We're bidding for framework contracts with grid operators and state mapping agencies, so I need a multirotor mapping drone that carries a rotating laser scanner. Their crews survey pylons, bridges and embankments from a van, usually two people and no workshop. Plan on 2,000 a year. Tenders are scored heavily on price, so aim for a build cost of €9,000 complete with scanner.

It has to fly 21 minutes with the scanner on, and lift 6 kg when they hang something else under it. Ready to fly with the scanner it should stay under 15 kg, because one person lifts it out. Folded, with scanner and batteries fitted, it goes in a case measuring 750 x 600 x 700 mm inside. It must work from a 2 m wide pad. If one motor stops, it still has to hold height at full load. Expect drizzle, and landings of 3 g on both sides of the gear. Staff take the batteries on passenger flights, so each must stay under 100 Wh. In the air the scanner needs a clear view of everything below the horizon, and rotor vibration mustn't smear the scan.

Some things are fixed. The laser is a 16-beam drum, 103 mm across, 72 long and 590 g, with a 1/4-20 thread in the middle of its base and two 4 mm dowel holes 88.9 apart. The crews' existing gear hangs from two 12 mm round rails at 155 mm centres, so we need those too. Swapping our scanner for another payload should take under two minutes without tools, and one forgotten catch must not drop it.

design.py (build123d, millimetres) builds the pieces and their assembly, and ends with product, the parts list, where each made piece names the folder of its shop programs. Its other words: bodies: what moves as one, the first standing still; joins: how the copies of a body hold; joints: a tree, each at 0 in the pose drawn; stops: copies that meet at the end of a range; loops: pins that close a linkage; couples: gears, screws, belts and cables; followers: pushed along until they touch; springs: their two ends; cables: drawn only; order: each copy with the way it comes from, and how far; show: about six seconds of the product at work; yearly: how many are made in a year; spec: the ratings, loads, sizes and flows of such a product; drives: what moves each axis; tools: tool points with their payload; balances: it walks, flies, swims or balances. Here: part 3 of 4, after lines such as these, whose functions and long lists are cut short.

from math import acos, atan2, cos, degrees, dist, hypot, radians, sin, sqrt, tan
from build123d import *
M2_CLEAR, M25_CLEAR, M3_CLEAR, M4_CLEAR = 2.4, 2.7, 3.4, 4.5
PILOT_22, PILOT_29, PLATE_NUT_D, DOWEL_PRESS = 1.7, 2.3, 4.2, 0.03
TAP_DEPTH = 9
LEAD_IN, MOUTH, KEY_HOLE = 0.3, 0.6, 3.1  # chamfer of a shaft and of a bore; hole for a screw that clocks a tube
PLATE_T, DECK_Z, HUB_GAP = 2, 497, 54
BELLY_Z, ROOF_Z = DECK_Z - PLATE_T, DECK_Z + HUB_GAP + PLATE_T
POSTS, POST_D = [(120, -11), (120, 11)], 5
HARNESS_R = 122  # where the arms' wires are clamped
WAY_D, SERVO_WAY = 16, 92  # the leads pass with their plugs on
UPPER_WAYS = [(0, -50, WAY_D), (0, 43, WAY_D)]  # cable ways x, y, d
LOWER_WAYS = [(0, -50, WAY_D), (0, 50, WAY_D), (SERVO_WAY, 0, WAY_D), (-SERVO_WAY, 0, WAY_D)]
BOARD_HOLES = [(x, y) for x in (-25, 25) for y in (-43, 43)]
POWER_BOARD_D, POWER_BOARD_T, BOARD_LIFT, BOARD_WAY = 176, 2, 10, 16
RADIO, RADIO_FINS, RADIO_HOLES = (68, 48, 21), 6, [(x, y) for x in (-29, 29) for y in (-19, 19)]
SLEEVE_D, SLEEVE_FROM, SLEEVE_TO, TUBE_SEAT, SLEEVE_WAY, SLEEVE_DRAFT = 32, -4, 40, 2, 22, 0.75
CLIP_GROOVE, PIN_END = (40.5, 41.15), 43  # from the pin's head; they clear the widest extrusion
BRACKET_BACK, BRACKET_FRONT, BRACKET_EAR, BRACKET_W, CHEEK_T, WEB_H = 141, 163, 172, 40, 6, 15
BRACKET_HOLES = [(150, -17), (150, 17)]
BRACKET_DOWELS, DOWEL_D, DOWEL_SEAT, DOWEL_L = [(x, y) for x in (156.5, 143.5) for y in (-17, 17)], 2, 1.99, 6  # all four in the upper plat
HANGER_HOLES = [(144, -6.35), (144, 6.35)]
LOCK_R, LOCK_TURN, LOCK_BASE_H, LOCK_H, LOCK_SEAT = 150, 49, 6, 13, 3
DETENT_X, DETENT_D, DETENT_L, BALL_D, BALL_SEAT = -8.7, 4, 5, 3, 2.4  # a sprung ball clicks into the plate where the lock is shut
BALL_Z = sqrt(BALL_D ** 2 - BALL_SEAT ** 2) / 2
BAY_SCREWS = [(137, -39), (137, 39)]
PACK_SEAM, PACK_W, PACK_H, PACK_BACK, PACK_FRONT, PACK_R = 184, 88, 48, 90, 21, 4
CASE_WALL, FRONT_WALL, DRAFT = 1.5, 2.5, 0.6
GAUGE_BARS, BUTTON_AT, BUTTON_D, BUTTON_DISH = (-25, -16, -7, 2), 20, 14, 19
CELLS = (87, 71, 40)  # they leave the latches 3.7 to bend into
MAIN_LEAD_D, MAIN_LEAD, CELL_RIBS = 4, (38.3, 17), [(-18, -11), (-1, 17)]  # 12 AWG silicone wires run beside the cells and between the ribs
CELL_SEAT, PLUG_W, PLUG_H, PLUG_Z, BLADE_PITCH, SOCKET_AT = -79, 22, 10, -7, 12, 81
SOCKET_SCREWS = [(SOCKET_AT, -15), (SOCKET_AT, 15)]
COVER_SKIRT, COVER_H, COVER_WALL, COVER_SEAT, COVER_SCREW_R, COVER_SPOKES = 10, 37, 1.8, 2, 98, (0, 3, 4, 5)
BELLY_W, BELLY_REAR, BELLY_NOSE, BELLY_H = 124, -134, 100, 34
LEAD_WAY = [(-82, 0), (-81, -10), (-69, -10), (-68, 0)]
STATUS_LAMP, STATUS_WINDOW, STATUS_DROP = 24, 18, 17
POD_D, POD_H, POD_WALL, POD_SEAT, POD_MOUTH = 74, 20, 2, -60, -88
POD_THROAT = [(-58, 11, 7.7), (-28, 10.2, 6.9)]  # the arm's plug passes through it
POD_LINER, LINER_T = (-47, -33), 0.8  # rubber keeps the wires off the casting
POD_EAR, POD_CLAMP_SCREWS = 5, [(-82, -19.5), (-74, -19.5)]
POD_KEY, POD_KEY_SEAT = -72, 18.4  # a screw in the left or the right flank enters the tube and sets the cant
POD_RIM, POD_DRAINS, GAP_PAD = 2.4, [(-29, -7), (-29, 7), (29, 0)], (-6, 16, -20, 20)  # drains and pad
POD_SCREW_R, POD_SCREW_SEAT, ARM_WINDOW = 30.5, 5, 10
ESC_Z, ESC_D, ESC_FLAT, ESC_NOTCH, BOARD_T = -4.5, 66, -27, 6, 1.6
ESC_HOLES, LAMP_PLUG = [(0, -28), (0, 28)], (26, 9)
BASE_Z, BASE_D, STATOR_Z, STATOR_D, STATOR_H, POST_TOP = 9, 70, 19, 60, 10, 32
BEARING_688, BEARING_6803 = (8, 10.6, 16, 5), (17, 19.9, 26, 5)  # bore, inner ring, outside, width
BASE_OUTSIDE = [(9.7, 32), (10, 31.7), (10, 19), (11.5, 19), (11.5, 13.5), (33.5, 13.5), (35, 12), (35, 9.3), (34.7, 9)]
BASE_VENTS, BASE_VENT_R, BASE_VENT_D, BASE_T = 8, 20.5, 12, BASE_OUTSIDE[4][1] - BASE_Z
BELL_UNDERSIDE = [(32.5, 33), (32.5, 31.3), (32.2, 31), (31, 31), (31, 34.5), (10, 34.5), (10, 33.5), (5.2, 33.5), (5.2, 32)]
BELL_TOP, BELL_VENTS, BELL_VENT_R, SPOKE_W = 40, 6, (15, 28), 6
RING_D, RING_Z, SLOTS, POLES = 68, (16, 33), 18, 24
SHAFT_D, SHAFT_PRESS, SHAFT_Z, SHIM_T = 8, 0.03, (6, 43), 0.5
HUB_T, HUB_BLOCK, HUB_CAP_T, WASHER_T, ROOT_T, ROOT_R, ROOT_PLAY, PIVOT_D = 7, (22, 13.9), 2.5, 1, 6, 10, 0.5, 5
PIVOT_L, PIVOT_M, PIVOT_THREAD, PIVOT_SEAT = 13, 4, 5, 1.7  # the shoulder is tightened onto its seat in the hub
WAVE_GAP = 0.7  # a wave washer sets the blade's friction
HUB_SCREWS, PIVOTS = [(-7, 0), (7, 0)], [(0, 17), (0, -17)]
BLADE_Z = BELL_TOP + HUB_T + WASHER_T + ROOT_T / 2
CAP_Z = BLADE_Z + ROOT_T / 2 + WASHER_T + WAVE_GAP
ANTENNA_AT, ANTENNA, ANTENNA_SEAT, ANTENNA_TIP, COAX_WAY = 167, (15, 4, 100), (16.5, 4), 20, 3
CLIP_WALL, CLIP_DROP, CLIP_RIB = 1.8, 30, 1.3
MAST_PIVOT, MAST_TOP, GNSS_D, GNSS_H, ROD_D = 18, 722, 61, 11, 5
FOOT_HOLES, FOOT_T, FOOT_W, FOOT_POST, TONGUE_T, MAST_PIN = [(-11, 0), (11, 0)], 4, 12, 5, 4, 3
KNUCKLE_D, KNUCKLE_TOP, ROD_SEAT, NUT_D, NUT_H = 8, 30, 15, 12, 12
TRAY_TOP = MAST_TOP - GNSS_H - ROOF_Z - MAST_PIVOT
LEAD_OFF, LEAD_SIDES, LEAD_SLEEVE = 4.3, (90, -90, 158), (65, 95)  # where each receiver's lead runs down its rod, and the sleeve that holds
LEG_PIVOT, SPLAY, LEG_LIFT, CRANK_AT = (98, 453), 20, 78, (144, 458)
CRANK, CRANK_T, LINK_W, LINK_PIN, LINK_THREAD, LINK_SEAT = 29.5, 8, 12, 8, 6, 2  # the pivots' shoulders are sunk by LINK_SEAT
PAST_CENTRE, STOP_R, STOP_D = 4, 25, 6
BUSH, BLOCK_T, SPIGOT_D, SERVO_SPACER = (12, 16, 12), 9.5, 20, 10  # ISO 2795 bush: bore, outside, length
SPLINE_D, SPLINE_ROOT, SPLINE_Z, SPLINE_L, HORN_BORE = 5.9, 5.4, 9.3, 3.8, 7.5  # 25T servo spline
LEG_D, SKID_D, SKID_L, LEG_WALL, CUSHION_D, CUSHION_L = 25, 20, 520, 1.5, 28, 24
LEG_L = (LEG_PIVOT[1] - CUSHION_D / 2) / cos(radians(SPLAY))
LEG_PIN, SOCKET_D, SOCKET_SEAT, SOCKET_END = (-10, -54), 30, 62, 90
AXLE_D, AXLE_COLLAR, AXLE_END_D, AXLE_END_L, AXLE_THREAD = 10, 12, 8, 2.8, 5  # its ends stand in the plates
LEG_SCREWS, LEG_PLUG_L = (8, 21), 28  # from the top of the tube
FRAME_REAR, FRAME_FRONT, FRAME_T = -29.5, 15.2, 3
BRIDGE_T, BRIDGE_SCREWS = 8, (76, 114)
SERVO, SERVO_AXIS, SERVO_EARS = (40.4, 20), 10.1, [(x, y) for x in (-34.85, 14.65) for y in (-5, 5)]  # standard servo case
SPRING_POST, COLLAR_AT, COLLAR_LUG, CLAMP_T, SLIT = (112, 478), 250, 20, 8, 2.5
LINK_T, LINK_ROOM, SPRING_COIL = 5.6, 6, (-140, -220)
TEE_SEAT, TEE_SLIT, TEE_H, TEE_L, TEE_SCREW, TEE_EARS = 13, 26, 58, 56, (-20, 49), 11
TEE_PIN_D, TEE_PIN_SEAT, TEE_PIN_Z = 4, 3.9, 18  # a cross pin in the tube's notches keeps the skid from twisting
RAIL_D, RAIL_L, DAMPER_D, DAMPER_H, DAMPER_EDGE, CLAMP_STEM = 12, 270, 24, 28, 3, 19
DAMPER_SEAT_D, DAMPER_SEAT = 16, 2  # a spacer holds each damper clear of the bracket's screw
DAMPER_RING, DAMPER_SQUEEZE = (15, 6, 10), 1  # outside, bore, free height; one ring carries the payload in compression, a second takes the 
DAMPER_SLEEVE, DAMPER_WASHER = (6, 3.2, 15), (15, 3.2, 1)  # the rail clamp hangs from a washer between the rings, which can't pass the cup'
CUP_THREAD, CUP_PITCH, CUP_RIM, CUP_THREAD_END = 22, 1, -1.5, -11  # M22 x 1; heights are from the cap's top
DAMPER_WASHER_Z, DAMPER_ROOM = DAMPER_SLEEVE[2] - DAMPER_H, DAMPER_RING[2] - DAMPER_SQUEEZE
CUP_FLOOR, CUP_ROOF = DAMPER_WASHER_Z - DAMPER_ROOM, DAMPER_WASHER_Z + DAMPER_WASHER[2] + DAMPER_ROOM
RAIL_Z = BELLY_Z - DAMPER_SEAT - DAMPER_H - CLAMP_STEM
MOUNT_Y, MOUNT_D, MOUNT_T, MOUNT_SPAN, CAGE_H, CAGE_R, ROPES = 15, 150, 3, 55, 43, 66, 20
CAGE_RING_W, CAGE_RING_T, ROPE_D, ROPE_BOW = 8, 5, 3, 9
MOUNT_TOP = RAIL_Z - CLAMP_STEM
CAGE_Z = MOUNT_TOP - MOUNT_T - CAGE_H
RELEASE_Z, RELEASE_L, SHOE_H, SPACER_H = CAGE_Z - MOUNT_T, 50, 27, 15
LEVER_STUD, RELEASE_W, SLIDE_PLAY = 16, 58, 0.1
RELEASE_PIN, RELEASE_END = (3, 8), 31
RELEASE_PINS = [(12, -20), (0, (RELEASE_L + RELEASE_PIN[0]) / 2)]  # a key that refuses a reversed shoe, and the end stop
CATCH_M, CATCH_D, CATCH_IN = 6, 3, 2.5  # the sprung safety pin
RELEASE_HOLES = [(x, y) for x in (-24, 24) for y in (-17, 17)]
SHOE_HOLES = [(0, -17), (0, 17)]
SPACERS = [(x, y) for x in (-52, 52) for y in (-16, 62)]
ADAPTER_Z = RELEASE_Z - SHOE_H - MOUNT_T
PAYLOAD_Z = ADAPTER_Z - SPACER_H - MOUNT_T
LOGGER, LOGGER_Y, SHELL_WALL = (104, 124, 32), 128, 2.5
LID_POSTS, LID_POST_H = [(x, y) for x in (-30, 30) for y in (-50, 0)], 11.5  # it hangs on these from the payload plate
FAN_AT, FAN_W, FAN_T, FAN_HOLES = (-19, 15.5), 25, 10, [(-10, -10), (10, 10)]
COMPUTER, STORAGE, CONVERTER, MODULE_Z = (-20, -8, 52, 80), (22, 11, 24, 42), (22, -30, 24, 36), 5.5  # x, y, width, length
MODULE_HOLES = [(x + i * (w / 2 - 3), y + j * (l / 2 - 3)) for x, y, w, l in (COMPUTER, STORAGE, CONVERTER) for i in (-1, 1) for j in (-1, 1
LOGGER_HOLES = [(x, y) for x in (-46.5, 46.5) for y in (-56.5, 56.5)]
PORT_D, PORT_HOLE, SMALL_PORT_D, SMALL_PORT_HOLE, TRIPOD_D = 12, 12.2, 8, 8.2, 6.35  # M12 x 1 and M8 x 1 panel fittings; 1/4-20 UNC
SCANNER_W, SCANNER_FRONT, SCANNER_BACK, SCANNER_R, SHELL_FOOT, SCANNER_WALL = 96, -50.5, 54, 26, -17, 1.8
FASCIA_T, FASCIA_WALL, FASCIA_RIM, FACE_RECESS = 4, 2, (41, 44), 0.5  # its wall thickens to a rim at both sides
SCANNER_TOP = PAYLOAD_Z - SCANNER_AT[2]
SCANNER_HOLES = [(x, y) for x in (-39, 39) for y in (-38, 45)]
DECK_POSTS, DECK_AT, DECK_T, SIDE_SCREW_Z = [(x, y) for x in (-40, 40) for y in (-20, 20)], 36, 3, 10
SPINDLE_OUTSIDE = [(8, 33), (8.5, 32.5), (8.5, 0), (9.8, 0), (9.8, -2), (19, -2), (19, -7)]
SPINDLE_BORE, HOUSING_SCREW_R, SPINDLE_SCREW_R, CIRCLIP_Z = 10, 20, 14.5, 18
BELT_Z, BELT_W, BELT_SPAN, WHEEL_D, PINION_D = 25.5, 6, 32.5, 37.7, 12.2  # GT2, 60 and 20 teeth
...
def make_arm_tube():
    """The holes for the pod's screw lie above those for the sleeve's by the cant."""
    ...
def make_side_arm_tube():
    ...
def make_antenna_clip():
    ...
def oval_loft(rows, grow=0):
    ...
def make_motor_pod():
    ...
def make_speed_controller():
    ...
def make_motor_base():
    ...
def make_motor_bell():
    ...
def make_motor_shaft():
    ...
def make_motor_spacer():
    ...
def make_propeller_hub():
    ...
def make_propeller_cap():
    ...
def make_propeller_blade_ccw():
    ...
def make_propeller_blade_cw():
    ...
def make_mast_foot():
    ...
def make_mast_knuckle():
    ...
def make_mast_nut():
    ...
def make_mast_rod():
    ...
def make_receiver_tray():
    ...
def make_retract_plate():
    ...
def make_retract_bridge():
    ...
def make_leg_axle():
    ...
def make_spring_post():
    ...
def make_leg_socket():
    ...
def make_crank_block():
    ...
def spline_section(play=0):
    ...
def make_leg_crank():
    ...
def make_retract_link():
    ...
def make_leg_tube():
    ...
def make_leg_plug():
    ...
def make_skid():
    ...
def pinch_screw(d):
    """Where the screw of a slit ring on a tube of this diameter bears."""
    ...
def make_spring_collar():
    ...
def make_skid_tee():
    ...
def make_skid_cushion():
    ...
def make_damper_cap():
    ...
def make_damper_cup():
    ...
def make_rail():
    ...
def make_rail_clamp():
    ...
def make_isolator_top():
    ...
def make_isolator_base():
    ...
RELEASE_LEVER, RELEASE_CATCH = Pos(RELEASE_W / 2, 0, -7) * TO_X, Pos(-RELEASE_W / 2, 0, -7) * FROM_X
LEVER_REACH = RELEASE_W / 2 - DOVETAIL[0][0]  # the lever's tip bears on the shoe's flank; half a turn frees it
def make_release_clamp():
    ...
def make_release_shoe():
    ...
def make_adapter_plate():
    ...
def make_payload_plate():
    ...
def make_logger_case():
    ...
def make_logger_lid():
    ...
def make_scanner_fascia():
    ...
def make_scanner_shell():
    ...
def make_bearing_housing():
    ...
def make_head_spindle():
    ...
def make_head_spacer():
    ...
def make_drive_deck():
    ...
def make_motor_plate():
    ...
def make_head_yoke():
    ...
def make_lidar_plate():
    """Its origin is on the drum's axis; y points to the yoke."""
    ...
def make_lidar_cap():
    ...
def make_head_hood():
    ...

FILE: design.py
def make_scanner_board():
    with BuildPart() as part:
        extrude(centred(*HEAD_BOARD), BOARD_T)
        hole(M2_CLEAR, 0, BOARD_T, HEAD_BOARD_HOLES)
    return part.part


# Bought parts

def screw(d, length, head_d, head_h, crown=0.3, key=0):
    """A screw whose head bears on z = 0, with a hexagon socket."""
    with BuildPart() as part:
        turned([(0, -length), (d * 0.38, -length), (d / 2, d * 0.12 - length), (d / 2, 0), (head_d / 2, 0), (head_d / 2, max(head_h - crown, 0.3)), (head_d / 2 - crown, head_h), (0, head_h)])
        with BuildSketch(level(head_h)):
            RegularPolygon((key or d * 0.8) / 2, 6, major_radius=False)
        extrude(amount=-head_h * 0.55, mode=CUT)
    return part.part


def cap_screw(d, length):
    return screw(d, length, {2: 3.8, 2.5: 4.5, 3: 5.5, 4: 7}[d], d)


def button_screw(length):
    return screw(3, length, 5.7, 1.65, 1.3, 2)


def tapping_screw(d, length):
    return screw(d, length, 1.9 * d, 0.83 * d, 0.33 * d, 0.6 * d)


def sunk_screw(length):
    with BuildPart() as part:
        turned([(0, -length), (1.5, -length), (1.5, -1.86), (3.36, 0), (0, 0)])
        with BuildSketch():
            RegularPolygon(1, 6, major_radius=False)
        extrude(amount=-1.3, mode=CUT)
    return part.part


def shoulder_screw(d, shoulder, thread_d, thread_l, head_d):
    with BuildPart() as part:
        add(screw(thread_d, shoulder + thread_l, head_d, 2.5, key=d // 2 + d % 2))
        rod(d, 0, -shoulder)
    return part.part


def nut(d, flats, high):
    with BuildPart() as part:
        with BuildSketch():
            RegularPolygon(flats / 2, 6, major_radius=False)
            Circle(d / 2, mode=CUT)
        extrude(amount=high)
    return part.part


def retaining_clip(groove, outside, thick, gap):
    with BuildPart() as part:
        add(tube(outside, groove, thick))
        block(0, outside, -gap / 2, gap / 2, 0, thick, mode=CUT)
    return part.part


def bearing_rings(bore, inner, outside, width):
    return tube(inner, bore, width), tube(outside, inner + 0.4, width)


def cased_unit(wide, long, high):
    with BuildPart() as part:
        extrude(centred(wide, long, radius=3), high)
        chamfer(part.faces().sort_by(Axis.Z)[-1].edges(), 1)
    return part.part


def lock_nut(d, flats, high, overall):
    with BuildPart() as part:
        add(nut(d, flats, high))
        turned([(d / 2, high), (0.47 * flats, high), (0.4 * flats, overall), (d / 2, overall)])
    return part.part


def grommet(d, wall=PLATE_T):
    r = d / 2
    with BuildPart() as part:
        revolve(oblong(0.7 * r + 0.3, r + 2, -1.2, wall + 1.2, Plane.XZ, 0.6), Axis.Z)
        revolve(oblong(r, r + 3, 0, wall, Plane.XZ), Axis.Z, mode=CUT)
    return part.part


def module(wide, long, high):
    with BuildPart() as part:
        extrude(centred(wide, long, radius=2), BOARD_T)
        extrude(centred(wide - 12, long), high)
        with GridLocations(wide - 6, long - 6, 2, 2):
            Hole(M2_CLEAR / 2)
    return part.part


def make_plate_nut():
    with BuildPart() as part:
        turned([(1.5, -1.5), (2.75, -1.5), (2.75, 0), (PLATE_NUT_D / 2 + 0.02, 0), (PLATE_NUT_D / 2 + 0.02, 1.5), (1.5, 1.5)])
    return part.part

def make_lock_detent():
    with BuildPart() as part:
        rod(DETENT_D, 0, DETENT_L)
        hole(BALL_D + 0.05, 0, BALL_D + 0.1)
    return part.part


def make_detent_ball():
    with BuildPart() as part:
        Sphere(BALL_D / 2)
    return part.part


def make_safety_catch():
    tip = -LEVER_REACH - CATCH_IN
    with BuildPart() as part:
        add(nut(4, 10, 4))
        turned([(0, tip), (CATCH_D / 2 - LEAD_IN, tip), (CATCH_D / 2, tip + LEAD_IN), (CATCH_D / 2, -TAP_DEPTH), (CATCH_M / 2, -TAP_DEPTH), (CATCH_M / 2, 7), (6, 10), (6, 13), (5, 14), (0, 14)])
    return part.part


def make_radio():
    wide, long, high = RADIO
    with BuildPart() as part:
        add(cased_unit(wide, long, high - RADIO_FINS))
        with Locations((0, 0, high - RADIO_FINS)), GridLocations(4, 0, 16, 1):
            Box(1.2, long - 4, RADIO_FINS, align=UP)
        hole(26, high - RADIO_FINS, high)
        rod(12, high - RADIO_FINS, high)  # its fan
        with Locations((0, 0, high - RADIO_FINS / 2)), PolarLocations(8.5, 7):
            Box(7, 0.8, 5, rotation=(40, 0, 0))
        hole(3, 0, 6, RADIO_HOLES)
    return part.part


def make_pod_grommet():
    with BuildPart() as part:
        add(oval_loft(POD_THROAT))
        add(oval_loft(POD_THROAT, -LINER_T), mode=CUT)
        block(*POD_LINER, -POD_H, POD_H, -POD_H, POD_H, mode=Mode.INTERSECT)
    return part.part


def make_gap_pad():
    with BuildPart() as part:
        block(*GAP_PAD, POD_WALL - POD_H / 2, ESC_Z)
    return part.part


def make_lead_sleeve():
    with BuildPart() as part:
        with BuildSketch(), Locations((LEAD_OFF / 2 - 0.5, 0)):
            SlotCenterToCenter(LEAD_OFF - 1, ROD_D + 1.2)
            SlotCenterToCenter(LEAD_OFF - 1, ROD_D + 0.06, mode=CUT)
        extrude(amount=LEAD_SLEEVE[1] - LEAD_SLEEVE[0])
    return part.part


def make_set_screw():
    with BuildPart() as part:
        turned([(0, -SET_SCREW_L), (1, -SET_SCREW_L), (1.5, 0.5 - SET_SCREW_L), (1.5, 0), (0, 0)])
        with BuildSketch():
            RegularPolygon(0.75, 6, major_radius=False)
        extrude(amount=-1.2, mode=CUT)
    return part.part


def make_sealed_grommet():
    """A grommet with a membrane that closes round the lead."""
    with BuildPart() as part:
        add(grommet(WAY_D))
        rod(WAY_D - 2, -0.9, 0.1)
        hole(4.4, -1.2, 1)
    return part.part


def make_lead_grommet():
    with BuildPart() as part:
        extrude(outline(LEAD_WAY, Plane.YZ), COVER_WALL + 0.4)
        for x in (-1.2, COVER_WALL + 0.4):
            block(x, x + 1.2, LEAD_WAY[0][0] - 1.5, LEAD_WAY[3][0] + 1.5, LEAD_WAY[1][1] - 1.5, 0)
        hole(5.4, -2, 4, [(5, -75)], TO_X)
    return part.part


def make_arm_grommet():
    r, wall = SLEEVE_WAY / 2, TUBE_SEAT - SLEEVE_FROM
    with BuildPart() as part:
        turned([(r - 1.2, -1), (r + 1, -1), (r + 1, 0), (r, 0), (r, wall), (r + 0.7, wall), (r - 0.2, wall + 1.5), (r - 1.2, wall + 1.5)])
    return part.part


def make_cable_clamp():
    with BuildPart() as part:
        extrude(centred(13, 13, radius=1.5), -1.5)
        extrude(oblong(-3.2, 3.2, -20.5, -0.5, Plane.YZ, 1), 2.5, both=True)
        extrude(oblong(-1.9, 1.9, -19.2, -8.8, Plane.YZ, 1), 2.5, both=True, mode=CUT)
    return part.part


def make_clamp_lever():
    with BuildPart() as part:
        rod(4, 0, -LEVER_STUD)
        rod(10, 0, 8)
        block(-3.5, 3.5, -22, 0, 4, 8, 3)
    return part.part


def make_cell_stack():
    long, wide, high = CELLS
    with BuildPart() as part:
        block(0, long, 1.5 - wide / 2, wide / 2 - 1.5, -high / 2, high / 2)
        with Locations(*[(long / 2, 0, high * (k - 2.5) / 6) for k in range(6)]):
            Box(long, wide, high / 6 - 1)
    return part.part


def make_pack_monitor():
    with BuildPart() as part:
        block(-5, 0, -35, 35, -17, 17)
        block(-5, -2, -40.5, 40.5, MAIN_LEAD[1] - 3, MAIN_LEAD[1] + 2.5)  # ears with the main leads' pads
        rod(BUTTON_D, 0, FRONT_WALL + 0.3, [(0, BUTTON_AT)], TO_X)
        for y in GAUGE_BARS:
            block(0, FRONT_WALL - 0.3, y - 0.8, y + 0.8, -5.3, 5.3)
    return part.part


def make_pack_plug():
    with BuildPart() as part:
        block(0, 8, -PLUG_W / 2, PLUG_W / 2, -PLUG_H / 2, PLUG_H / 2)
        block(CASE_WALL, CASE_WALL + 1.5, -PLUG_W / 2 - 3, PLUG_W / 2 + 3, -PLUG_H / 2 - 2, PLUG_H / 2 + 2)
        with GridLocations(0, BLADE_PITCH / 2, 1, 3):
            Box(14, 1, 6.6, mode=CUT)
        for y in (-BLADE_PITCH / 2, 0, BLADE_PITCH / 2):  # funnels
            loft([oblong(y - 0.5 - k, y + 0.5 + k, -3.3 - k, 3.3 + k, Plane.YZ.offset(x)) for x, k in ((0, 0.9), (1.5, 0))], mode=CUT)
    return part.part


def make_pack_socket():
    with BuildPart() as part:
        Box(12, PLUG_W + 2, PLUG_H, align=UP)
        Box(7, 2 * SOCKET_SCREWS[1][1] + 6, 6, align=UP)
        hole(PILOT_22, 0, 6, SOCKET_SCREWS, Pos(-SOCKET_AT, 0))
        with Locations((12, 0, PLUG_H / 2)), GridLocations(0, BLADE_PITCH / 2, 1, 3):
            Box(14, 1, 6)
    return part.part


def make_status_lamp():
    with BuildPart() as part:
        add(cased_unit(STATUS_LAMP, STATUS_LAMP, 4))
        block(-7.5, 7.5, -7.5, 7.5, 4, 4.8, 1.5, 30)
        extrude(centred(STATUS_WINDOW, STATUS_WINDOW), -6)
    return part.part


def make_arm_lamp():
    with BuildPart() as part:
        extrude(centred(ARM_WINDOW + 0.2, ARM_WINDOW + 0.2, Plane.YZ.offset(POD_D / 2 - 3)), 3)
        extrude(oblong(-ARM_WINDOW / 2 - 1.5, ARM_WINDOW / 2 + 1.5, -POD_H / 2, ARM_WINDOW / 2 + 1.5, Plane.YZ.offset(POD_D / 2), 1.5), 1.2)
    return part.part


def make_stator():
    with BuildPart() as part:
        with BuildSketch():
            Circle(STATOR_D / 2)
            Circle(STATOR_D / 2 - 1.5, mode=CUT)
            with PolarLocations(STATOR_D / 2, SLOTS, 180 / SLOTS):
                Rectangle(6, 2, mode=CUT)
            with PolarLocations(22, SLOTS):
                Rectangle(14, 2.6)
            Circle(16.5)
            Circle(BASE_OUTSIDE[1][0] + 0.02, mode=CUT)
        extrude(amount=STATOR_H)
        with Locations((0, 0, STATOR_H / 2)), PolarLocations(23, SLOTS):  # coils
            Box(9.5, 5.8, STATOR_H + 5)
    return part.part


def make_magnet_ring():
    with BuildPart() as part:
        rod(RING_D, *RING_Z)
        hole(2 * BELL_UNDERSIDE[0][0] + 0.04, *RING_Z)
        with Locations((0, 0, STATOR_Z + STATOR_H / 2)), PolarLocations(STATOR_D / 2 + 1.7, POLES):
            Box(2.4, 6, STATOR_H + 2)
    return part.part


def make_antenna():
    """Its back lies on y = 0."""
    wide, thick, long = ANTENNA
    with BuildPart() as part:
        extrude(outline([(0, 0), (0, -long), (thick, -long), (thick, 1 - thick), (1, 0)], Plane.YZ), wide / 2, both=True)
        fillet(part.edges().filter_by(Axis.Y).group_by(Axis.Z)[0], 2)
        for y, top in ((0, CLIP_DROP + 6), (thick, 12)):
            extrude(oblong(1.5 - wide / 2, wide / 2 - 1.5, ANTENNA_TIP - long, -top, Plane.XZ.offset(-y), 1), 0.5, both=True, mode=CUT)
    return part.part


def make_receiver():
    r = GNSS_D / 2
    with BuildPart() as part:
        with BuildSketch(Plane.XZ):
            with BuildLine():
                Polyline((0, GNSS_H), (0, 0), (r, 0), (r, 3))
                Spline((r, 3), (r - 4, 7.5), (r - 14, 10), (0, GNSS_H), tangents=[(0, 1), (-1, 0)])
            make_face()
        revolve(axis=Axis.Z)
    return part.part


def make_servo():
    """z = 0 is the face of its ears that bears on the plate."""
    with BuildPart() as part:
        block(SERVO_AXIS - SERVO[0], SERVO_AXIS, -SERVO[1] / 2, SERVO[1] / 2, -29, 7.5, 2.5)
        block(-37.4, 17.2, -9, 9, -2.5, 0, 1)
        rod(13, 7.5, 9.1)
        hole(7.05, 3, 9.1)
        hole(M3_CLEAR, -2.5, 0, SERVO_EARS)
    return part.part


def make_servo_shaft():
    with BuildPart() as part:
        rod(7, 3, SPLINE_Z)
        extrude(outline(spline_section(), level(SPLINE_Z)), SPLINE_L)
        hole(3, SPLINE_Z + SPLINE_L, 6.5)
    return part.part


def make_leg_spring():
    eye = 4.5 - SPRING_L
    with BuildPart() as part:
        with Locations(Pos(0, 0, -0.5) * TO_Y, Pos(0, 0, eye) * TO_X):
            Torus(3.5, 0.5)
        rod(8, *SPRING_COIL)
        hole(6, *SPRING_COIL)
        for hook, end in ((-4, SPRING_COIL[0] - 1), (eye + 3.5, SPRING_COIL[1] + 1)):
            rod(0.95, hook, end)
            rod(1, -0.6, 3.7, frame=Pos(0, 0, end) * TO_X)
    return part.part


def make_damper():
    return tube(*DAMPER_RING)


def make_rope_cage():
    half = (CAGE_H - CAGE_RING_T) / 2
    with BuildPart() as loop:
        with BuildLine(Plane.XZ) as path:
            ThreePointArc((CAGE_R - 2, -half), (CAGE_R - 2 + ROPE_BOW, 0), (CAGE_R - 2, half))
        with BuildSketch(Plane(path.line @ 0, z_dir=path.line % 0)):
            Circle(ROPE_D / 2)
        sweep()
    with BuildPart() as part:
        for z in (0, CAGE_H - CAGE_RING_T):
            revolve(oblong(CAGE_R - CAGE_RING_W / 2, CAGE_R + CAGE_RING_W / 2, z, z + CAGE_RING_T, Plane.XZ), Axis.Z)
        with Locations((0, 0, CAGE_H / 2)), PolarLocations(0, ROPES):
            add(loop.part)
        hole(3, 0, CAGE_H, CAGE_HOLES)
    return part.part


def make_computer():
    with BuildPart() as part:
        add(module(*COMPUTER[2:], 14))
        with Locations((0, 0, 14)), GridLocations(0, 4, 1, 19):
            Box(COMPUTER[2] - 14, 1.2, 9, align=UP)
    return part.part


def make_fan():
    with BuildPart() as part:
        extrude(centred(FAN_W, FAN_W, radius=2), FAN_T)
        hole(FAN_W - 2, 0, FAN_T)
        hole(2.8, 0, FAN_T, both_sides(FAN_HOLES))
        rod(12, 0, FAN_T)
        with Locations((0, 0, FAN_T / 2)), PolarLocations(8.5, 5):
            Box(6.6, 1, 7, rotation=(40, 0, 0))
    return part.part


def make_round_plug():
    with BuildPart() as part:
        turned([(0, -6), (PORT_D / 2, -6), (PORT_D / 2, 0), (7.5, 0), (7.5, 10), (6, 11), (6, 17), (4, 20), (0, 20)])
    return part.part


def make_camera_plug():
    with BuildPart() as part:
        turned([(0, -5), (SMALL_PORT_D / 2, -5), (SMALL_PORT_D / 2, 0), (5, 0), (5, 6), (4, 7), (4, 12), (2.5, 14), (0, 14)])
    return part.part


def make_diamond_pin():
    """Its head stands on the plate, and is relieved along x, toward the round dowel."""
    with BuildPart() as part:
        turned([(0, 0), (2, 0), (2, -4.6), (1.4, -5.3), (0, -5.3)])
        for s in SIDES:
            extrude(outline([(s * 0.3, 2), (s * 1.6, 0), (s * 0.3, -2), (s * 3, -2), (s * 3, 2)][::s]), 6, dir=(0, 0, -1), mode=CUT)
        rod(DIAMOND_SHANK, 0, CHEEK_PLATE_T)
        chamfer(part.faces().sort_by(Axis.Z)[-1].edges(), 0.4)
    return part.part


def make_push_switch():
    with BuildPart() as part:
        turned([(0, -11), (PORT_D / 2, -11), (PORT_D / 2, 0), (7.5, 0), (7, 2), (5, 2), (5, 3), (0, 3)])
    return part.part


def make_camera():
    wide, long, high = CAMERA
    with BuildPart() as part:
        extrude(centred(wide, long, radius=4), -high)
        chamfer(part.faces().sort_by(Axis.Z)[0].edges(), 2)
        chamfer(part.faces().sort_by(Axis.Z)[-1].edges(), 0.8)
        with BuildSketch(Plane.XZ.offset(8 - long / 2)):  # seam of the lens cover
            Rectangle(wide + 2, 2 * high + 2)
            add(oblong(0.5 - wide / 2, wide / 2 - 0.5, 0.5 - high, -0.5), mode=CUT)
        extrude(amount=0.6, mode=CUT)
        with Locations((0, -long / 2, -high / 2)), GridLocations(6, 0, 14, 1):  # cooling ribs
            Box(3, 3, high - 8, mode=CUT)
        for s in SIDES:
            extrude(oblong(7 - long / 2, long / 2 - 12, 5 - high, -4, Plane.YZ.offset(s * wide / 2), 2), 0.6, both=True, mode=CUT)
        lens = Pos(0, long / 2, -high / 2) * TO_Y
        rod(24, 0, 5, frame=lens, draft=10)
        hole(19, 5, 3, frame=lens, draft=45)
        hole(3, 0, -7, CAMERA_SCREWS, Pos(0, -CAMERA_Y))
    return part.part


def pulley(d, bore, flat):
    with BuildPart() as part:
        rod(d, -0.5, BELT_W + 0.5)
        rod(d + 3, -1.5, -0.5)
        rod(d + 3, BELT_W + 0.5, BELT_W + 1.5)
        hole(bore, -2, BELT_W + 2)
        block(-bore / 2 - 0.5, -flat, -bore / 4 - 1, bore / 4 + 1, -1.5, BELT_W + 1.5)
        hole(3, 0, d, [(BELT_W / 2, 0)], FROM_X)
    return part.part


def belt_plan(grow):
    big, small = WHEEL_D / 2 + grow, PINION_D / 2 + grow
    c = (big - small) / BELT_SPAN
    s = sqrt(1 - c * c)
    with BuildSketch() as plan:
        with BuildLine():
            wrap = ThreePointArc((big * c, big * s), (-big, 0), (big * c, -big * s))
            turn = ThreePointArc((BELT_SPAN + small * c, -small * s), (BELT_SPAN + small, 0), (BELT_SPAN + small * c, small * s))
            Line(wrap @ 1, turn @ 0)
            Line(turn @ 1, wrap @ 0)
        make_face()
    return plan.sketch


def make_belt():
    with BuildPart() as part:
        extrude(belt_plan(0.8), BELT_W)
        extrude(belt_plan(0), BELT_W, mode=CUT)
    return part.part


def make_gear_motor():
    with BuildPart() as part:
        turned([(0, -2), (5, -2), (5, 0), (11, 0), (11, 16), (10.5, 16), (10.5, 35), (0, 35)])
        hole(4.05, -2, 6)
        hole(2, 0, 5, MOTOR_HOLES, Pos(-BELT_SPAN, 0))
    return part.part


def make_gear_motor_shaft():
    with BuildPart() as part:
        rod(4, BELT_Z - 1.5 - MOTOR_Z, 6)
        block(-3, -1.5, -2, 2, BELT_Z - 1.5 - MOTOR_Z, -5, mode=CUT)
    return part.part


def make_slip_ring():
    with BuildPart() as part:
        turned([(0, 0), (12.5, 0), (12.5, 3), (6.25, 3), (6.25, 18), (0, 18)])
        hole(5.05, 0, 8)
        hole(M2_CLEAR, 0, 3, SLIP_HOLES)
    return part.part


def make_slip_ring_rotor():
    with BuildPart() as part:
        rod(5, -12, 8)
    return part.part


def make_scanner_imu():
    with BuildPart() as part:
        block(-35, -19, -14, 14, 0, 3, 2)
        block(-35, -19, -8, 8, 3, 11, 2)
        hole(M2_CLEAR, 0, 3, IMU_HOLES)
    return part.part


def make_encoder_reader():
    with BuildPart() as part:
        block(-34, -26, -9, 9, 0, 2)
        block(-27, -16.5, -5, 5, 0, 4.5)
        hole(M2_CLEAR, 0, 2, READER_HOLES)
    return part.part


def make_lidar():
    r = DRUM_D / 2
    with BuildPart() as part:
        turned([(0, 0), (r, 0), (r, -19), (r - 1.5, -19.5), (r - 1.5, -56), (r, -56.5), (r, 3 - DRUM_L), (r - 3, -DRUM_L), (0, -DRUM_L)])
        hole(TRIPOD_D, 0, -7.1)
        hole(4.05, 0, -5.5, ring(DOWEL_SPAN / 2, 2))
    return part.part


def on(frames, points, z, turn=Pos()):
    """Places at the given points and height of each frame."""
    return [frame * Pos(x, y, z) * turn for frame in frames for x, y in points]


def fitted(piece, places):
    return [place * piece for place in places]


WORLD, CENTRE = [Pos()], [(0, 0)]
MOUNT = [Pos(0, MOUNT_Y)]
DRUM = HEAD * Plane((DRUM_BASE, 0, DRUM_Z), (0, 1, 0), (1, 0, 0)).location
SIDE_ARMS, CORNER_ARMS, RED_ARMS, BLACK_ARMS = (0, 3), (1, 2, 4, 5), (1, 2), (0, 3, 4, 5)
MOTOR_BEARINGS = [pod * Pos(0, 0, z) for pod in POD for z in (BASE_Z, POST_TOP - BEARING_688[3])]
HEAD_BEARINGS = [DRIVE, DRIVE * Pos(0, 0, CIRCLIP_Z - BEARING_6803[3])]
HINGE_PIN = [s * Pos(HINGE_R, -BRACKET_W / 2, HINGE_Z) * TO_Y for s in SPOKE]
TEE = [leg * Pos(0, 0, -LEG_L) for leg in LEG]
FRAME_FACES = [(FRAME_REAR - FRAME_T, FROM_Y), (FRAME_FRONT + FRAME_T, TO_Y)]
FAN = LOGGER_FLOOR * Pos(LOGGER[0] / 2 - SHELL_WALL - (LOGGER[2] - SHELL_WALL - FAN_AT[1]) * LEAN, *FAN_AT) * Rot(0, DRAFT - 90, 0)
PORTS = [LOGGER_FLOOR * port for port in (POWER_PORT, DATA_PORT)] + [SCANNER * on_flank(*SCANNER_PORT)]
CAMERA_PLUG, LOGGER_SWITCH = SCANNER * on_flank(*CAMERA_PORT), LOGGER_FLOOR * LOGGER_BUTTON

if __name__ == "__main__":
    m3x8 = button_screw(8)
    assembly = Compound(children=[
        Pos(0, 0, BELLY_Z) * make_lower_plate(),  # Lower plate-1
        Pos(0, 0, ROOF_Z - PLATE_T) * make_upper_plate(),  # Upper plate-1
        *fitted(make_hinge_bracket(), on(SPOKE, CENTRE, DECK_Z)),  # Hinge bracket
        *fitted(tube(DOWEL_D, 0, DOWEL_L), on(SPOKE, BRACKET_DOWELS[:2], BELLY_Z) + on(SPOKE, BRACKET_DOWELS, ROOF_Z - DOWEL_L)),  # Bracket dowel
        *fitted(m3x8, on(SPOKE, BRACKET_HOLES, BELLY_Z, FLIP) + on(SPOKE, BRACKET_HOLES, ROOF_Z)),  # Bracket screw
        *fitted(tube(POST_D, 3, HUB_GAP), on(SPOKE, POSTS, DECK_Z)),  # Hub standoff
        *fitted(make_cable_clamp(), on(SPOKE, [(HARNESS_R, 0)], ROOF_Z - PLATE_T)),  # Cable clamp
        *fitted(m3x8, on([SPOKE[k] for k in CORNER_ARMS], POSTS, BELLY_Z, FLIP) + on(SPOKE[:4], POSTS, ROOF_Z)),  # Standoff screw
        *fitted(make_battery_bay(), BAY),  # Battery bay
        *fitted(tapping_screw(2.2, 6.5), on(BAY, BAY_SCREWS, ROOF_Z - DECK_Z)),  # Bay screw
        *fitted(make_pack_case(), PACK),  # Pack case
        *fitted(make_pack_front(), PACK),  # Pack front
        *fitted(make_pack_latch(), [pack * turn for pack in PACK for turn in (TO_Y, FROM_Y)]),  # Pack latch
        *fitted(make_cell_stack(), on(PACK, [(CELL_SEAT, 0)], 0)),  # Cell stack
        *fitted(make_pack_monitor(), on(PACK, [(PACK_FRONT - FRONT_WALL, 0)], 0)),  # Pack monitor
        *fitted(make_pack_plug(), on(PACK, [(-PACK_BACK, 0)], PLUG_Z)),  # Pack plug
        *fitted(make_pack_socket(), on(BAY, [(SOCKET_AT, 0)], BOARD_LIFT + POWER_BOARD_T)),  # Pack socket
        *fitted(tapping_screw(2.2, 6.5), on(BAY, SOCKET_SCREWS, BOARD_LIFT, FLIP)),  # Socket screw
        Pos(0, 0, DECK_Z + BOARD_LIFT) * make_power_board(),  # Power board-1
        *fitted(nut(3, 5.5, BOARD_LIFT), on(WORLD, BOARD_HOLES, DECK_Z)),  # Board standoff
        *fitted(button_screw(6), on(WORLD, BOARD_HOLES, DECK_Z + BOARD_LIFT + POWER_BOARD_T)),  # Board screw
        Pos(0, 0, BELLY_Z) * make_belly_cover(),  # Belly cover-1
        *fitted(m3x8, on(WORLD, BOARD_HOLES, BELLY_Z - COVER_SEAT, FLIP)),  # Belly screw
        Pos(0, 0, BELLY_Z) * STATUS * make_status_lamp(),  # Status lamp-1
        Pos(-BELLY_W / 2, 0, BELLY_Z) * make_lead_grommet(),  # Lead grommet-1
        Pos(0, 0, BELLY_Z) * FLIP * make_radio(),  # Radio-1
        *fitted(button_screw(6), on(WORLD, RADIO_HOLES, DECK_Z)),  # Radio screw
        Pos(0, 0, ROOF_Z) * cased_unit(42, 64, 20),  # Flight controller-1
        *fitted(cased_unit(26, 34, 20), on(WORLD, [(46, 8), (-46, 8)], ROOF_Z)),  # Inertial unit
        Pos(0, 72, ROOF_Z) * cased_unit(51, 34, 13),  # Regulator-1
        Pos(0, 0, ROOF_Z) * make_top_cover(),  # Top cover-1
        Pos(0, 0, ROOF_Z) * make_vent_hood(),  # Vent hood-1
        *fitted(make_plate_nut(), on(WORLD, PLATE_NUTS, ROOF_Z - PLATE_T)),  # Plate nut
        *fitted(grommet(WAY_D), [Pos(x, y, BELLY_Z) for x, y, _ in LOWER_WAYS[:2]]),  # Plate grommet
        *fitted(make_sealed_grommet(), [Pos(x, y, ROOF_Z - PLATE_T) for x, y, _ in UPPER_WAYS]),  # Sealed grommet
        *fitted(grommet(WAY_D), on(SPOKE[::3], [(SERVO_WAY, 0)], BELLY_Z)),  # Servo grommet
        *fitted(cap_screw(3, 6), on(WORLD, COVER_HOLES, ROOF_Z + COVER_SEAT)),  # Cover screw
        *fitted(make_arm_lock(), LOCK),  # Arm lock
        *fitted(make_lock_detent(), on(LOCK, [(DETENT_X, 0)], 0)),  # Lock detent
        *fitted(make_detent_ball(), on(LOCK, [(DETENT_X, 0)], BALL_Z)),  # Detent ball
        *fitted(cap_screw(2.5, 10), on(LOCK, CENTRE, LOCK_SEAT)),  # Lock screw
        *fitted(tube(6, 2.7, 0.5), on(LOCK, CENTRE, -PLATE_T, FLIP)),  # Lock washer
        *fitted(lock_nut(2.5, 5, 2, 2.75), on(LOCK, CENTRE, -PLATE_T - 0.5, FLIP)),  # Lock nut
        *fitted(make_hinge_pin(), HINGE_PIN),  # Hinge pin
        *fitted(retaining_clip(3.2, 7, 0.6, 2.7), on(HINGE_PIN, CENTRE, CLIP_GROOVE[0], Rot(0, 0, 180))),  # Hinge clip
        *fitted(make_root_sleeve(), ARM),  # Root sleeve
        *fitted(button_screw(5), [arm * seat for arm in ARM for seat in SLEEVE_SEATS]),  # Sleeve screw
        *fitted(make_arm_grommet(), on(ARM, [(SLEEVE_FROM, 0)], 0, TO_X)),  # Arm grommet
        *fitted(make_arm_tube(), on([ARM[k] for k in CORNER_ARMS], [(TUBE_SEAT, 0)], 0, TO_X)),  # Arm tube
        *fitted(make_side_arm_tube(), on([ARM[k] for k in SIDE_ARMS], [(TUBE_SEAT, 0)], 0, TO_X)),  # Side arm tube
        *fitted(make_antenna_clip(), CLIP),  # Antenna clip
        *fitted(make_antenna(), [clip * Pos(0, *ANTENNA_SEAT) for clip in CLIP]),  # Antenna
        *fitted(make_motor_pod(), [POD[k] for k in BLACK_ARMS]),  # Motor pod
        *fitted(make_motor_pod(), [POD[k] for k in RED_ARMS]),  # Front motor pod
        *fitted(cap_screw(3, 16), on([pod * FROM_Y for pod in POD], POD_CLAMP_SCREWS, POD_EAR)),  # Pod screw
        *fitted(lock_nut(3, 5.5, 2.4, 4), on([pod * FROM_Y for pod in POD], POD_CLAMP_SCREWS, -POD_EAR, FLIP)),  # Pod nut
        *fitted(button_screw(6), on([pod * (TO_Y if k % 2 else FROM_Y) for k, pod in enumerate(POD)], [(POD_KEY, 0)], POD_KEY_SEAT)),  # Cant screw
        *fitted(make_pod_grommet(), POD),  # Pod grommet
        *fitted(make_gap_pad(), POD),  # Gap pad
        *fitted(make_arm_lamp(), POD),  # Arm lamp
        *fitted(make_speed_controller(), on(POD, CENTRE, ESC_Z)),  # Speed controller
        *fitted(cap_screw(2, 6), on(POD, ESC_HOLES, ESC_Z + BOARD_T)),  # Controller screw
        *fitted(make_motor_base(), POD),  # Motor base
        *fitted(grommet(BASE_VENT_D, BASE_T), on(POD, [PHASE_WAY], BASE_Z)),  # Motor grommet
        *fitted(cap_screw(3, 8), on(POD, ring(POD_SCREW_R, 4, 45), POD_SCREW_SEAT, FLIP)),  # Motor screw
        *fitted(make_stator(), on(POD, CENTRE, STATOR_Z)),  # Stator
        *fitted(make_magnet_ring(), POD),  # Magnet ring
        *fitted(bearing_rings(*BEARING_688)[0], MOTOR_BEARINGS),  # Motor bearing inner
        *fitted(bearing_rings(*BEARING_688)[1], MOTOR_BEARINGS),  # Motor bearing outer
        *fitted(make_motor_spacer(), on(POD, CENTRE, BASE_Z + BEARING_688[3])),  # Motor spacer
        *fitted(make_motor_bell(), ROTOR),  # Motor bell
        *fitted(make_motor_shaft(), POD),  # Motor shaft
        *fitted(tube(10.5, 8.1, SHIM_T), on(POD, CENTRE, BASE_Z - SHIM_T)),  # Shaft shim
        *fitted(retaining_clip(6, 12, 0.7, 5.2), on(POD, CENTRE, BASE_Z - SHIM_T - 0.7)),  # Shaft clip
        *fitted(make_propeller_hub(), on(ROTOR, CENTRE, BELL_TOP)),  # Propeller hub
        *fitted(make_propeller_cap(), on(ROTOR, CENTRE, CAP_Z)),  # Propeller cap
        *fitted(cap_screw(3, 25), on(ROTOR, HUB_SCREWS, CAP_Z + HUB_CAP_T)),  # Hub screw
        *fitted(shoulder_screw(PIVOT_D, PIVOT_L, PIVOT_M, PIVOT_THREAD, 8), on(ROTOR, PIVOTS, BELL_TOP + HUB_T - PIVOT_SEAT + PIVOT_L)),  # Blade screw
        *fitted(tube(10, 5.3, WASHER_T), on(ROTOR, PIVOTS, BELL_TOP + HUB_T) + on(ROTOR, PIVOTS, CAP_Z - WAVE_GAP - WASHER_T)),  # Friction washer
        *fitted(tube(10, 5.3, 0.5), on(ROTOR, PIVOTS, CAP_Z - WAVE_GAP)),  # Blade spring
        *fitted(make_propeller_blade_cw(), on(ROTOR[::2], PIVOTS, BLADE_Z, Rot(0, 0, 180))),  # Propeller blade CW
        *fitted(make_propeller_blade_ccw(), on(ROTOR[1::2], PIVOTS, BLADE_Z, Rot(0, 0, 180))),  # Propeller blade CCW
        *fitted(make_mast_foot(), FOOT),  # Mast foot
        *fitted(button_screw(12), on(FOOT[:2], FOOT_HOLES, FOOT_T)),  # Rear foot screw
        *fitted(m3x8, on(FOOT[2:], FOOT_HOLES, FOOT_T)),  # Front foot screw
        *fitted(tube(MAST_PIN, 0, FOOT_W), on(MAST, [(0, -FOOT_W / 2)], 0, TO_Y)),  # Mast pin
        *fitted(make_mast_knuckle(), MAST),  # Mast knuckle
        *fitted(make_mast_nut(), on(MAST, CENTRE, FOOT_POST)),  # Mast nut
        *fitted(make_mast_rod(), on(MAST, CENTRE, ROD_SEAT)),  # Mast rod
        *fitted(make_lead_sleeve(), [mast * Pos(0, 0, LEAD_SLEEVE[0]) * Rot(0, 0, side) for mast, side in zip(MAST, LEAD_SIDES)]),  # Lead sleeve
        *fitted(make_receiver_tray(), on(MAST, CENTRE, TRAY_TOP)),  # Receiver tray
        *fitted(make_receiver(), on(MAST, CENTRE, TRAY_TOP)),  # GNSS receiver

        *fitted(make_retract_plate(), [Pos(0, y, 0) * s * FROM_Y for s in SPOKE[::3] for y in (FRAME_REAR - FRAME_T / 2, FRAME_FRONT + FRAME_T / 2)]),  # Retract plate
        *fitted(make_retract_bridge(), [Pos(0, 0, BELLY_Z - BRIDGE_T / 2) * Rot(0, 180 * (s < 0), 0) for s in SIDES]),  # Retract bridge
        *fitted(cap_screw(3, 16), on(SPOKE[::3], POSTS + HANGER_HOLES, BELLY_Z - BRIDGE_T, FLIP)),  # Bridge screw
        *fitted(make_leg_axle(), [Pos(s * LEG_PIVOT[0], FRAME_REAR, LEG_PIVOT[1]) * TO_Y for s in SIDES]),  # Leg axle
        *fitted(screw(AXLE_THREAD, 8, 9.5, 2.75, 2.2, 3), [Pos(s * LEG_PIVOT[0], y, LEG_PIVOT[1]) * turn for s in SIDES for y, turn in FRAME_FACES]),  # Axle screw
        *fitted(make_spring_post(), [Pos(s * SPRING_POST[0], FRAME_REAR, SPRING_POST[1]) * TO_Y for s in SIDES]),  # Spring post
        *fitted(m3x8, [Pos(s * x, y, z) * turn for s in SIDES for y, turn in FRAME_FACES for x, z in FRAME_HOLES]),  # Retract screw
        *fitted(make_servo(), SERVO_PLACE),  # Leg servo
        *fitted(make_servo_shaft(), on(CRANK_PLACE, CENTRE, SERVO_Y - CRANK_Y)),  # Servo shaft
        *fitted(cap_screw(3, 25), on(SERVO_PLACE, SERVO_EARS, -2.5, FLIP)),  # Servo screw
        *fitted(tube(6, 3.2, SERVO_SPACER), on(SERVO_PLACE, SERVO_EARS, 0)),  # Servo spacer
        *fitted(make_crank_block(), on(SERVO_PLACE, CENTRE, SERVO_SPACER + BLOCK_T)),  # Crank block
        *fitted(tube(BUSH[1] + 0.05, BUSH[0], BUSH[2]), on_both_legs(CRANK_AT, FRAME_REAR - BUSH[2])),  # Crank bush
        *fitted(make_leg_crank(), CRANK_PLACE),  # Leg crank
        *fitted(tube(7, 3.2, 0.5), on(SERVO_PLACE, CENTRE, SPLINE_Z + SPLINE_L + 0.2)),  # Crank washer
        *fitted(cap_screw(3, 6), on(SERVO_PLACE, CENTRE, SPLINE_Z + SPLINE_L + 0.7)),  # Crank screw
        *fitted(tube(STOP_D, 3, CRANK_T), on_both_legs(CRANK_STOP, FRAME_REAR)),  # Crank stop
        *fitted(m3x8, on(on_both_legs(CRANK_STOP, FRAME_REAR), CENTRE, -FRAME_T, FLIP)),  # Stop screw
        *fitted(make_retract_link(), on(LINK_PLACE, CENTRE, (LINK_ROOM - LINK_T) / 2)),  # Retract link
        *fitted(shoulder_screw(LINK_PIN, LINK_ROOM + LINK_SEAT, LINK_THREAD, CRANK_T - LINK_SEAT, 10), [link * pin for link in LINK_PLACE for pin in (Pos(0, 0, LINK_ROOM), Pos(LINK, 0) * FLIP)]),  # Link screw
        *fitted(make_leg_socket(), LEG),  # Leg socket
        *fitted(make_leg_tube(), on(TEE, CENTRE, TEE_SEAT)),  # Leg tube
        *fitted(make_leg_plug(), on(LEG, CENTRE, -SOCKET_SEAT)),  # Leg plug
        *fitted(button_screw(10), on([leg * FROM_X for leg in LEG], [(-SOCKET_SEAT - z, 0) for z in LEG_SCREWS], SOCKET_D / 2 - 0.2)),  # Leg screw
        *fitted(make_spring_collar(), on(LEG, CENTRE, -COLLAR_AT)),  # Spring collar
        *fitted(cap_screw(3, 10), on(LEG, CENTRE, -COLLAR_AT, pinch_screw(LEG_D))),  # Collar screw
        *fitted(make_leg_spring(), SPRING),  # Leg spring
        *fitted(make_skid_tee(), TEE),  # Skid tee
        *fitted(tube(TEE_PIN_D, 2.4, SOCKET_D), on(TEE, [(0, -SOCKET_D / 2)], TEE_PIN_Z, TO_Y)),  # Tee pin
        *fitted(make_clamp_lever(), on(TEE, [(TEE_SCREW[0], TEE_EARS / 2)], TEE_SCREW[1], TO_Y) + [Pos(0, MOUNT_Y, RELEASE_Z) * RELEASE_LEVER * Pos(0, 0, LEVER_STUD - LEVER_REACH)]),  # Clamp lever
        *fitted(nut(4, 7, 3.2), on(TEE, [(TEE_SCREW[0], -TEE_EARS / 2)], TEE_SCREW[1], FROM_Y)),  # Tee nut
        *fitted(make_skid(), on(TEE, [(0, -SKID_L / 2)], 0, TO_Y)),  # Skid
        *fitted(make_skid_cushion(), [tee * turn * Pos(0, 0, SKID_L / 2) for tee in TEE for turn in (TO_Y, FROM_Y)]),  # Skid cushion
        *fitted(tube(DAMPER_SEAT_D, 3.2, DAMPER_SEAT), DAMPER),  # Damper spacer
        *fitted(make_damper_cap(), DAMPER),  # Damper cap
        *fitted(button_screw(12), on(DAMPER, CENTRE, CUP_ROOF, FLIP)),  # Damper screw
        *fitted(make_damper_cup(), DAMPER),  # Damper cup
        *fitted(make_damper(), [place * Pos(0, 0, z - DAMPER_SQUEEZE / 2) for place in DAMPER for z in (CUP_FLOOR, CUP_ROOF - DAMPER_ROOM)]),  # Rail damper
        *fitted(tube(*DAMPER_SLEEVE), on(DAMPER, CENTRE, -DAMPER_H)),  # Damper sleeve
        *fitted(tube(*DAMPER_WASHER), on(DAMPER, CENTRE, DAMPER_WASHER_Z)),  # Anti-drop washer
        *fitted(cap_screw(3, 22), on(DAMPER, CENTRE, DAMPER_WASHER_Z + DAMPER_WASHER[2])),  # Anti-drop screw
        *fitted(make_rail_clamp(), RAIL_CLAMP),  # Rail clamp
        *fitted(cap_screw(3, 10), [clamp * pinch_screw(RAIL_D) for clamp in RAIL_CLAMP]),  # Rail screw
        *fitted(make_rail(), [Pos(s * RAIL_X, -RAIL_L / 2, RAIL_Z) * TO_Y for s in SIDES]),  # Payload rail
        Pos(0, MOUNT_Y, MOUNT_TOP - MOUNT_T) * make_isolator_top(),  # Isolator top-1
        Pos(0, MOUNT_Y, CAGE_Z) * make_rope_cage(),  # Isolator-1
        Pos(0, MOUNT_Y, RELEASE_Z) * make_isolator_base(),  # Isolator base-1
        *fitted(m3x8, on(MOUNT, MOUNT_EARS, MOUNT_TOP - MOUNT_T, FLIP) + on(MOUNT, CAGE_HOLES, MOUNT_TOP) + on(MOUNT, CAGE_HOLES, RELEASE_Z, FLIP) + on(MOUNT, RELEASE_HOLES, CAGE_Z)),  # Mount screw
        Pos(0, MOUNT_Y, RELEASE_Z) * make_release_clamp(),  # Release clamp-1
        *fitted(tube(RELEASE_PIN[0], 0, RELEASE_PIN[1]), on(MOUNT, RELEASE_PINS, RELEASE_Z - RELEASE_PIN[1])),  # Release pin
        Pos(0, MOUNT_Y, RELEASE_Z) * RELEASE_CATCH * make_safety_catch(),  # Safety catch-1
        Pos(0, MOUNT_Y, RELEASE_Z) * make_release_shoe(),  # Release shoe-1
        Pos(0, 0, ADAPTER_Z) * make_adapter_plate(),  # Adapter plate-1
        *fitted(nut(3, 5.5, SPACER_H), on(WORLD, SPACERS, PAYLOAD_Z + MOUNT_T)),  # Payload standoff
        Pos(0, 0, PAYLOAD_Z) * make_payload_plate(),  # Payload plate-1
        *fitted(m3x8, on(MOUNT, SHOE_HOLES, ADAPTER_Z, FLIP) + on(WORLD, SPACERS, PAYLOAD_Z, FLIP) + on(WORLD, SPACERS, ADAPTER_Z + MOUNT_T)),  # Adapter screw
        *fitted(tapping_screw(2.9, 9.5), on([Pos(0, LOGGER_Y)], LID_POSTS, PAYLOAD_Z + MOUNT_T) + on([LOGGER_LID], LOGGER_HOLES, SHELL_WALL)),  # Case screw
        *fitted(button_screw(10), on([SCANNER], SCANNER_HOLES, SCANNER_TOP + MOUNT_T) + [SCANNER * s for s in SIDE_SCREWS] + on([DRIVE], DECK_POSTS, DECK_AT + DECK_T)),  # Scanner screw
        LOGGER_FLOOR * make_logger_case(),  # Logger case-1
        LOGGER_LID * make_logger_lid(),  # Logger lid-1
        LOGGER_FLOOR * Pos(*COMPUTER[:2], MODULE_Z) * make_computer(),  # Computer-1
        LOGGER_FLOOR * Pos(*STORAGE[:2], MODULE_Z) * module(*STORAGE[2:], 6),  # Storage-1
        LOGGER_FLOOR * Pos(*CONVERTER[:2], MODULE_Z) * module(*CONVERTER[2:], 11),  # Converter-1
        *fitted(tapping_screw(2.2, 6.5), on([LOGGER_FLOOR], MODULE_HOLES, MODULE_Z + BOARD_T)),  # Module screw
        FAN * make_fan(),  # Fan-1
        *fitted(cap_screw(2.5, 16), on([FAN], FAN_HOLES, -SHELL_WALL, FLIP)),  # Fan screw
        *fitted(nut(2.5, 5, 2), on([FAN], FAN_HOLES, FAN_T)),  # Fan nut
        PORTS[0] * make_round_plug(),  # Power plug-1
        *fitted(make_round_plug(), PORTS[1:]),  # Round plug
        *fitted(nut(PORT_D, 14, 2.5), on(PORTS[:2], CENTRE, -SHELL_WALL, FLIP) + on(PORTS[2:], CENTRE, -SCANNER_WALL, FLIP) + on([SCANNER * FACE_PLACE], CENTRE, -FASCIA_WALL, FLIP) + on([LOGGER_SWITCH], CENTRE, -SHELL_WALL, FLIP)),  # Panel nut
        LOGGER_SWITCH * make_push_switch(),  # Logger switch-1
        SCANNER * make_scanner_shell(),  # Scanner shell-1
        DRIVE * make_scanner_fascia(),  # Scanner fascia-1
        SCANNER * FACE_PLACE * Pos(0, 0, -FACE_RECESS) * make_push_switch(),  # Scanner switch-1
        SCANNER * Pos(0, CAMERA_Y, CAMERA_TOP) * make_camera(),  # Camera-1
        *fitted(m3x8, on([SCANNER], CAMERA_SCREWS, CAMERA_TOP + CAMERA_SEAT)),  # Camera screw
        CAMERA_PLUG * make_camera_plug(),  # Camera plug-1
        CAMERA_PLUG * Pos(0, 0, -SCANNER_WALL) * FLIP * nut(SMALL_PORT_D, 10, 2.5),  # Camera plug nut-1
        DRIVE * Pos(*HEAD_BOARD_AT) * make_scanner_board(),  # Scanner board-1
        *fitted(cap_screw(2, 6), on([DRIVE * Pos(*HEAD_BOARD_AT)], HEAD_BOARD_HOLES, BOARD_T) + on([DRIVE], READER_HOLES, READER_Z + 2)),  # Sensor screw
        DRIVE * make_bearing_housing(),  # Bearing housing-1
        *fitted(m3x8, on([DRIVE], ring(HOUSING_SCREW_R, 4, 45), 0, FLIP)),  # Housing screw
        *fitted(bearing_rings(*BEARING_6803)[0], HEAD_BEARINGS),  # Head bearing inner
        *fitted(bearing_rings(*BEARING_6803)[1], HEAD_BEARINGS),  # Head bearing outer
        DRIVE * Pos(0, 0, BEARING_6803[3]) * make_head_spacer(),  # Head spacer-1
        HEAD * make_head_spindle(),  # Head spindle-1
        HEAD * Pos(0, 0, CIRCLIP_Z) * retaining_clip(16.2, 19.8, 1, 3),  # Spindle circlip-1
        HEAD * Pos(0, 0, READER_Z + 0.5) * tube(32, BEARING_6803[0] + 0.04, 4.5),  # Encoder ring-1
        DRIVE * Pos(0, 0, READER_Z) * make_encoder_reader(),  # Encoder reader-1
        HEAD * Pos(0, 0, BELT_Z) * pulley(WHEEL_D, BEARING_6803[0], 8),  # Head pulley-1
        DRIVE * Pos(BELT_SPAN, 0, BELT_Z) * pulley(PINION_D, 4, 1.5),  # Motor pulley-1
        *fitted(make_set_screw(), [place * Pos(-flat - SET_SCREW_L, 0, BELT_Z + BELT_W / 2) * FROM_X for place, flat in ((HEAD, 8), (DRIVE * Pos(BELT_SPAN, 0), 1.5))]),  # Pulley screw
        DRIVE * Pos(0, 0, BELT_Z) * make_belt(),  # Belt-1
        DRIVE * Pos(0, 0, DECK_AT) * make_drive_deck(),  # Drive deck-1
        DRIVE * Pos(0, 0, DECK_AT + DECK_T) * make_motor_plate(),  # Motor plate-1
        *fitted(button_screw(6), on([DRIVE], TENSION_SCREWS, MOTOR_Z)),  # Tension screw
        DRIVE * Pos(BELT_SPAN, 0, MOTOR_Z) * make_gear_motor(),  # Head motor-1
        DRIVE * Pos(BELT_SPAN, 0, MOTOR_Z) * make_gear_motor_shaft(),  # Head motor shaft-1
        DRIVE * Pos(0, 0, DECK_AT + DECK_T) * make_slip_ring(),  # Slip ring-1
        DRIVE * Pos(0, 0, DECK_AT + DECK_T) * make_slip_ring_rotor(),  # Slip ring rotor-1
        HEAD * Pos(0, 0, SPINDLE_OUTSIDE[0][1] - 6) * tube(SPINDLE_BORE + 0.3, 4.8, 6),  # Coupling sleeve-1
        DRIVE * Pos(0, 0, DECK_AT + DECK_T) * make_scanner_imu(),  # Scanner inertial unit-1
        *fitted(cap_screw(2, 6), on([DRIVE], MOTOR_HOLES, DECK_AT + DECK_T, FLIP) + on([DRIVE], SLIP_HOLES + IMU_HOLES, DECK_AT + DECK_T + 3)),  # Deck screw
        HEAD * Pos(0, 0, YOKE_TOP) * make_head_yoke(),  # Head yoke-1
        *fitted(button_screw(12), on([HEAD], ring(SPINDLE_SCREW_R, 4, 45), YOKE_TOP - YOKE_T, FLIP)),  # Spindle screw
        DRUM * make_lidar_plate(),  # Lidar plate-1
        *fitted(button_screw(10), on([DRUM], [(x, YOKE_TOP - DRUM_Z - YOKE_T / 2) for x in YOKE_SCREWS], CHEEK_PLATE_T)),  # Yoke screw
        DRUM * Pos(DOWEL_SPAN / 2, 0, -5) * tube(4, 0, 10),  # Lidar dowel-1
        DRUM * Pos(-DOWEL_SPAN / 2, 0) * make_diamond_pin(),  # Diamond pin-1
        DRUM * make_lidar(),  # Lidar-1
        DRUM * Pos(0, 0, CHEEK_PLATE_T) * tube(12, 6.4, 1.6),  # Lidar washer-1
        DRUM * Pos(0, 0, CHEEK_PLATE_T + 1.6) * screw(TRIPOD_D, 12.7, 11, 3.4, 2.4, 4),  # Lidar screw-1
        DRUM * make_lidar_cap(),  # Lidar cap-1
        *fitted(tapping_screw(2.2, 9.5), on([DRUM], CAP_SCREWS, 0, FLIP)),  # Cap screw
        HEAD * make_head_hood(),  # Head hood-1
        *fitted(sunk_screw(10), on([HEAD], HOOD_SCREWS, HOOD_TOP)),  # Hood screw
    ])


def copies(names, k=0, each=1):
    """The copies of these pieces that belong to the k-th arm, leg, mast or pack."""
    return [f"{name}-{k * each + i + 1}" for name in names.split(", ") for i in range(each)]


def one(name, k=0):
    return f"{name}-{k + 1}"


def some(name, first, last):
    return [f"{name}-{i}" for i in range(first, last + 1)]


def tube_of(k):
    return one("Side arm tube", SIDE_ARMS.index(k)) if k in SIDE_ARMS else one("Arm tube", CORNER_ARMS.index(k))


def pod_of(k):
    return one("Front motor pod", RED_ARMS.index(k)) if k in RED_ARMS else one("Motor pod", BLACK_ARMS.index(k))


def blades_of(k):
    return copies("Propeller blade CCW" if k % 2 else "Propeller blade CW", k // 2, 2)


def made(names, material, finish, **more):
    return {name: {"folder": name.lower().replace(" ", "_"), "material": material, "finish": finish, **more} for name in names.split(", ")}


def standard(names, size, finish="blackened steel"):
    return {name: {"bought": size, "finish": finish} for name in names.split(", ")}


def unit(name, material, finish, grams, *threads, **more):
    return {"bought": name, "material": material, "finish": finish, "grams": grams, **({"threads": list(threads)} if threads else {}), **more}


def thread(male, d, z0, z1, x=0, y=0):
    return {"male": male, "d": d, "pitch": {2: 0.4, 3: 0.5, 4: 0.7, 5: 0.8, 6: 1, 6.35: 1.27, 8: 1, 12: 1, CUP_THREAD: CUP_PITCH}[d], "from": [x, y, z0], "to": [x, y, z1]}


def set_thread(flat, d):
    return {"male": False, "d": 3, "pitch": 0.5, "from": [-d / 2, 0, BELT_W / 2], "to": [-flat, 0, BELT_W / 2]}


def put(names, direction=(0, 0, 1), travel=30, place=Pos()):
    return {"put": [names] if isinstance(names, str) else names, "from": way(place, *direction), "travel": travel}


def group(name, first, *steps):
    return {"group": name, "steps": [{"put": [first] if isinstance(first, str) else first}, *steps]}


def lead(d, colour, *stops):
    """A cable through stops (body, place, point, direction)."""
    return {"d": d, "finish": f"{colour} rubber", "through": [[body, at(place, *point), way(place, *direction)] for body, place, point, direction in stops]}
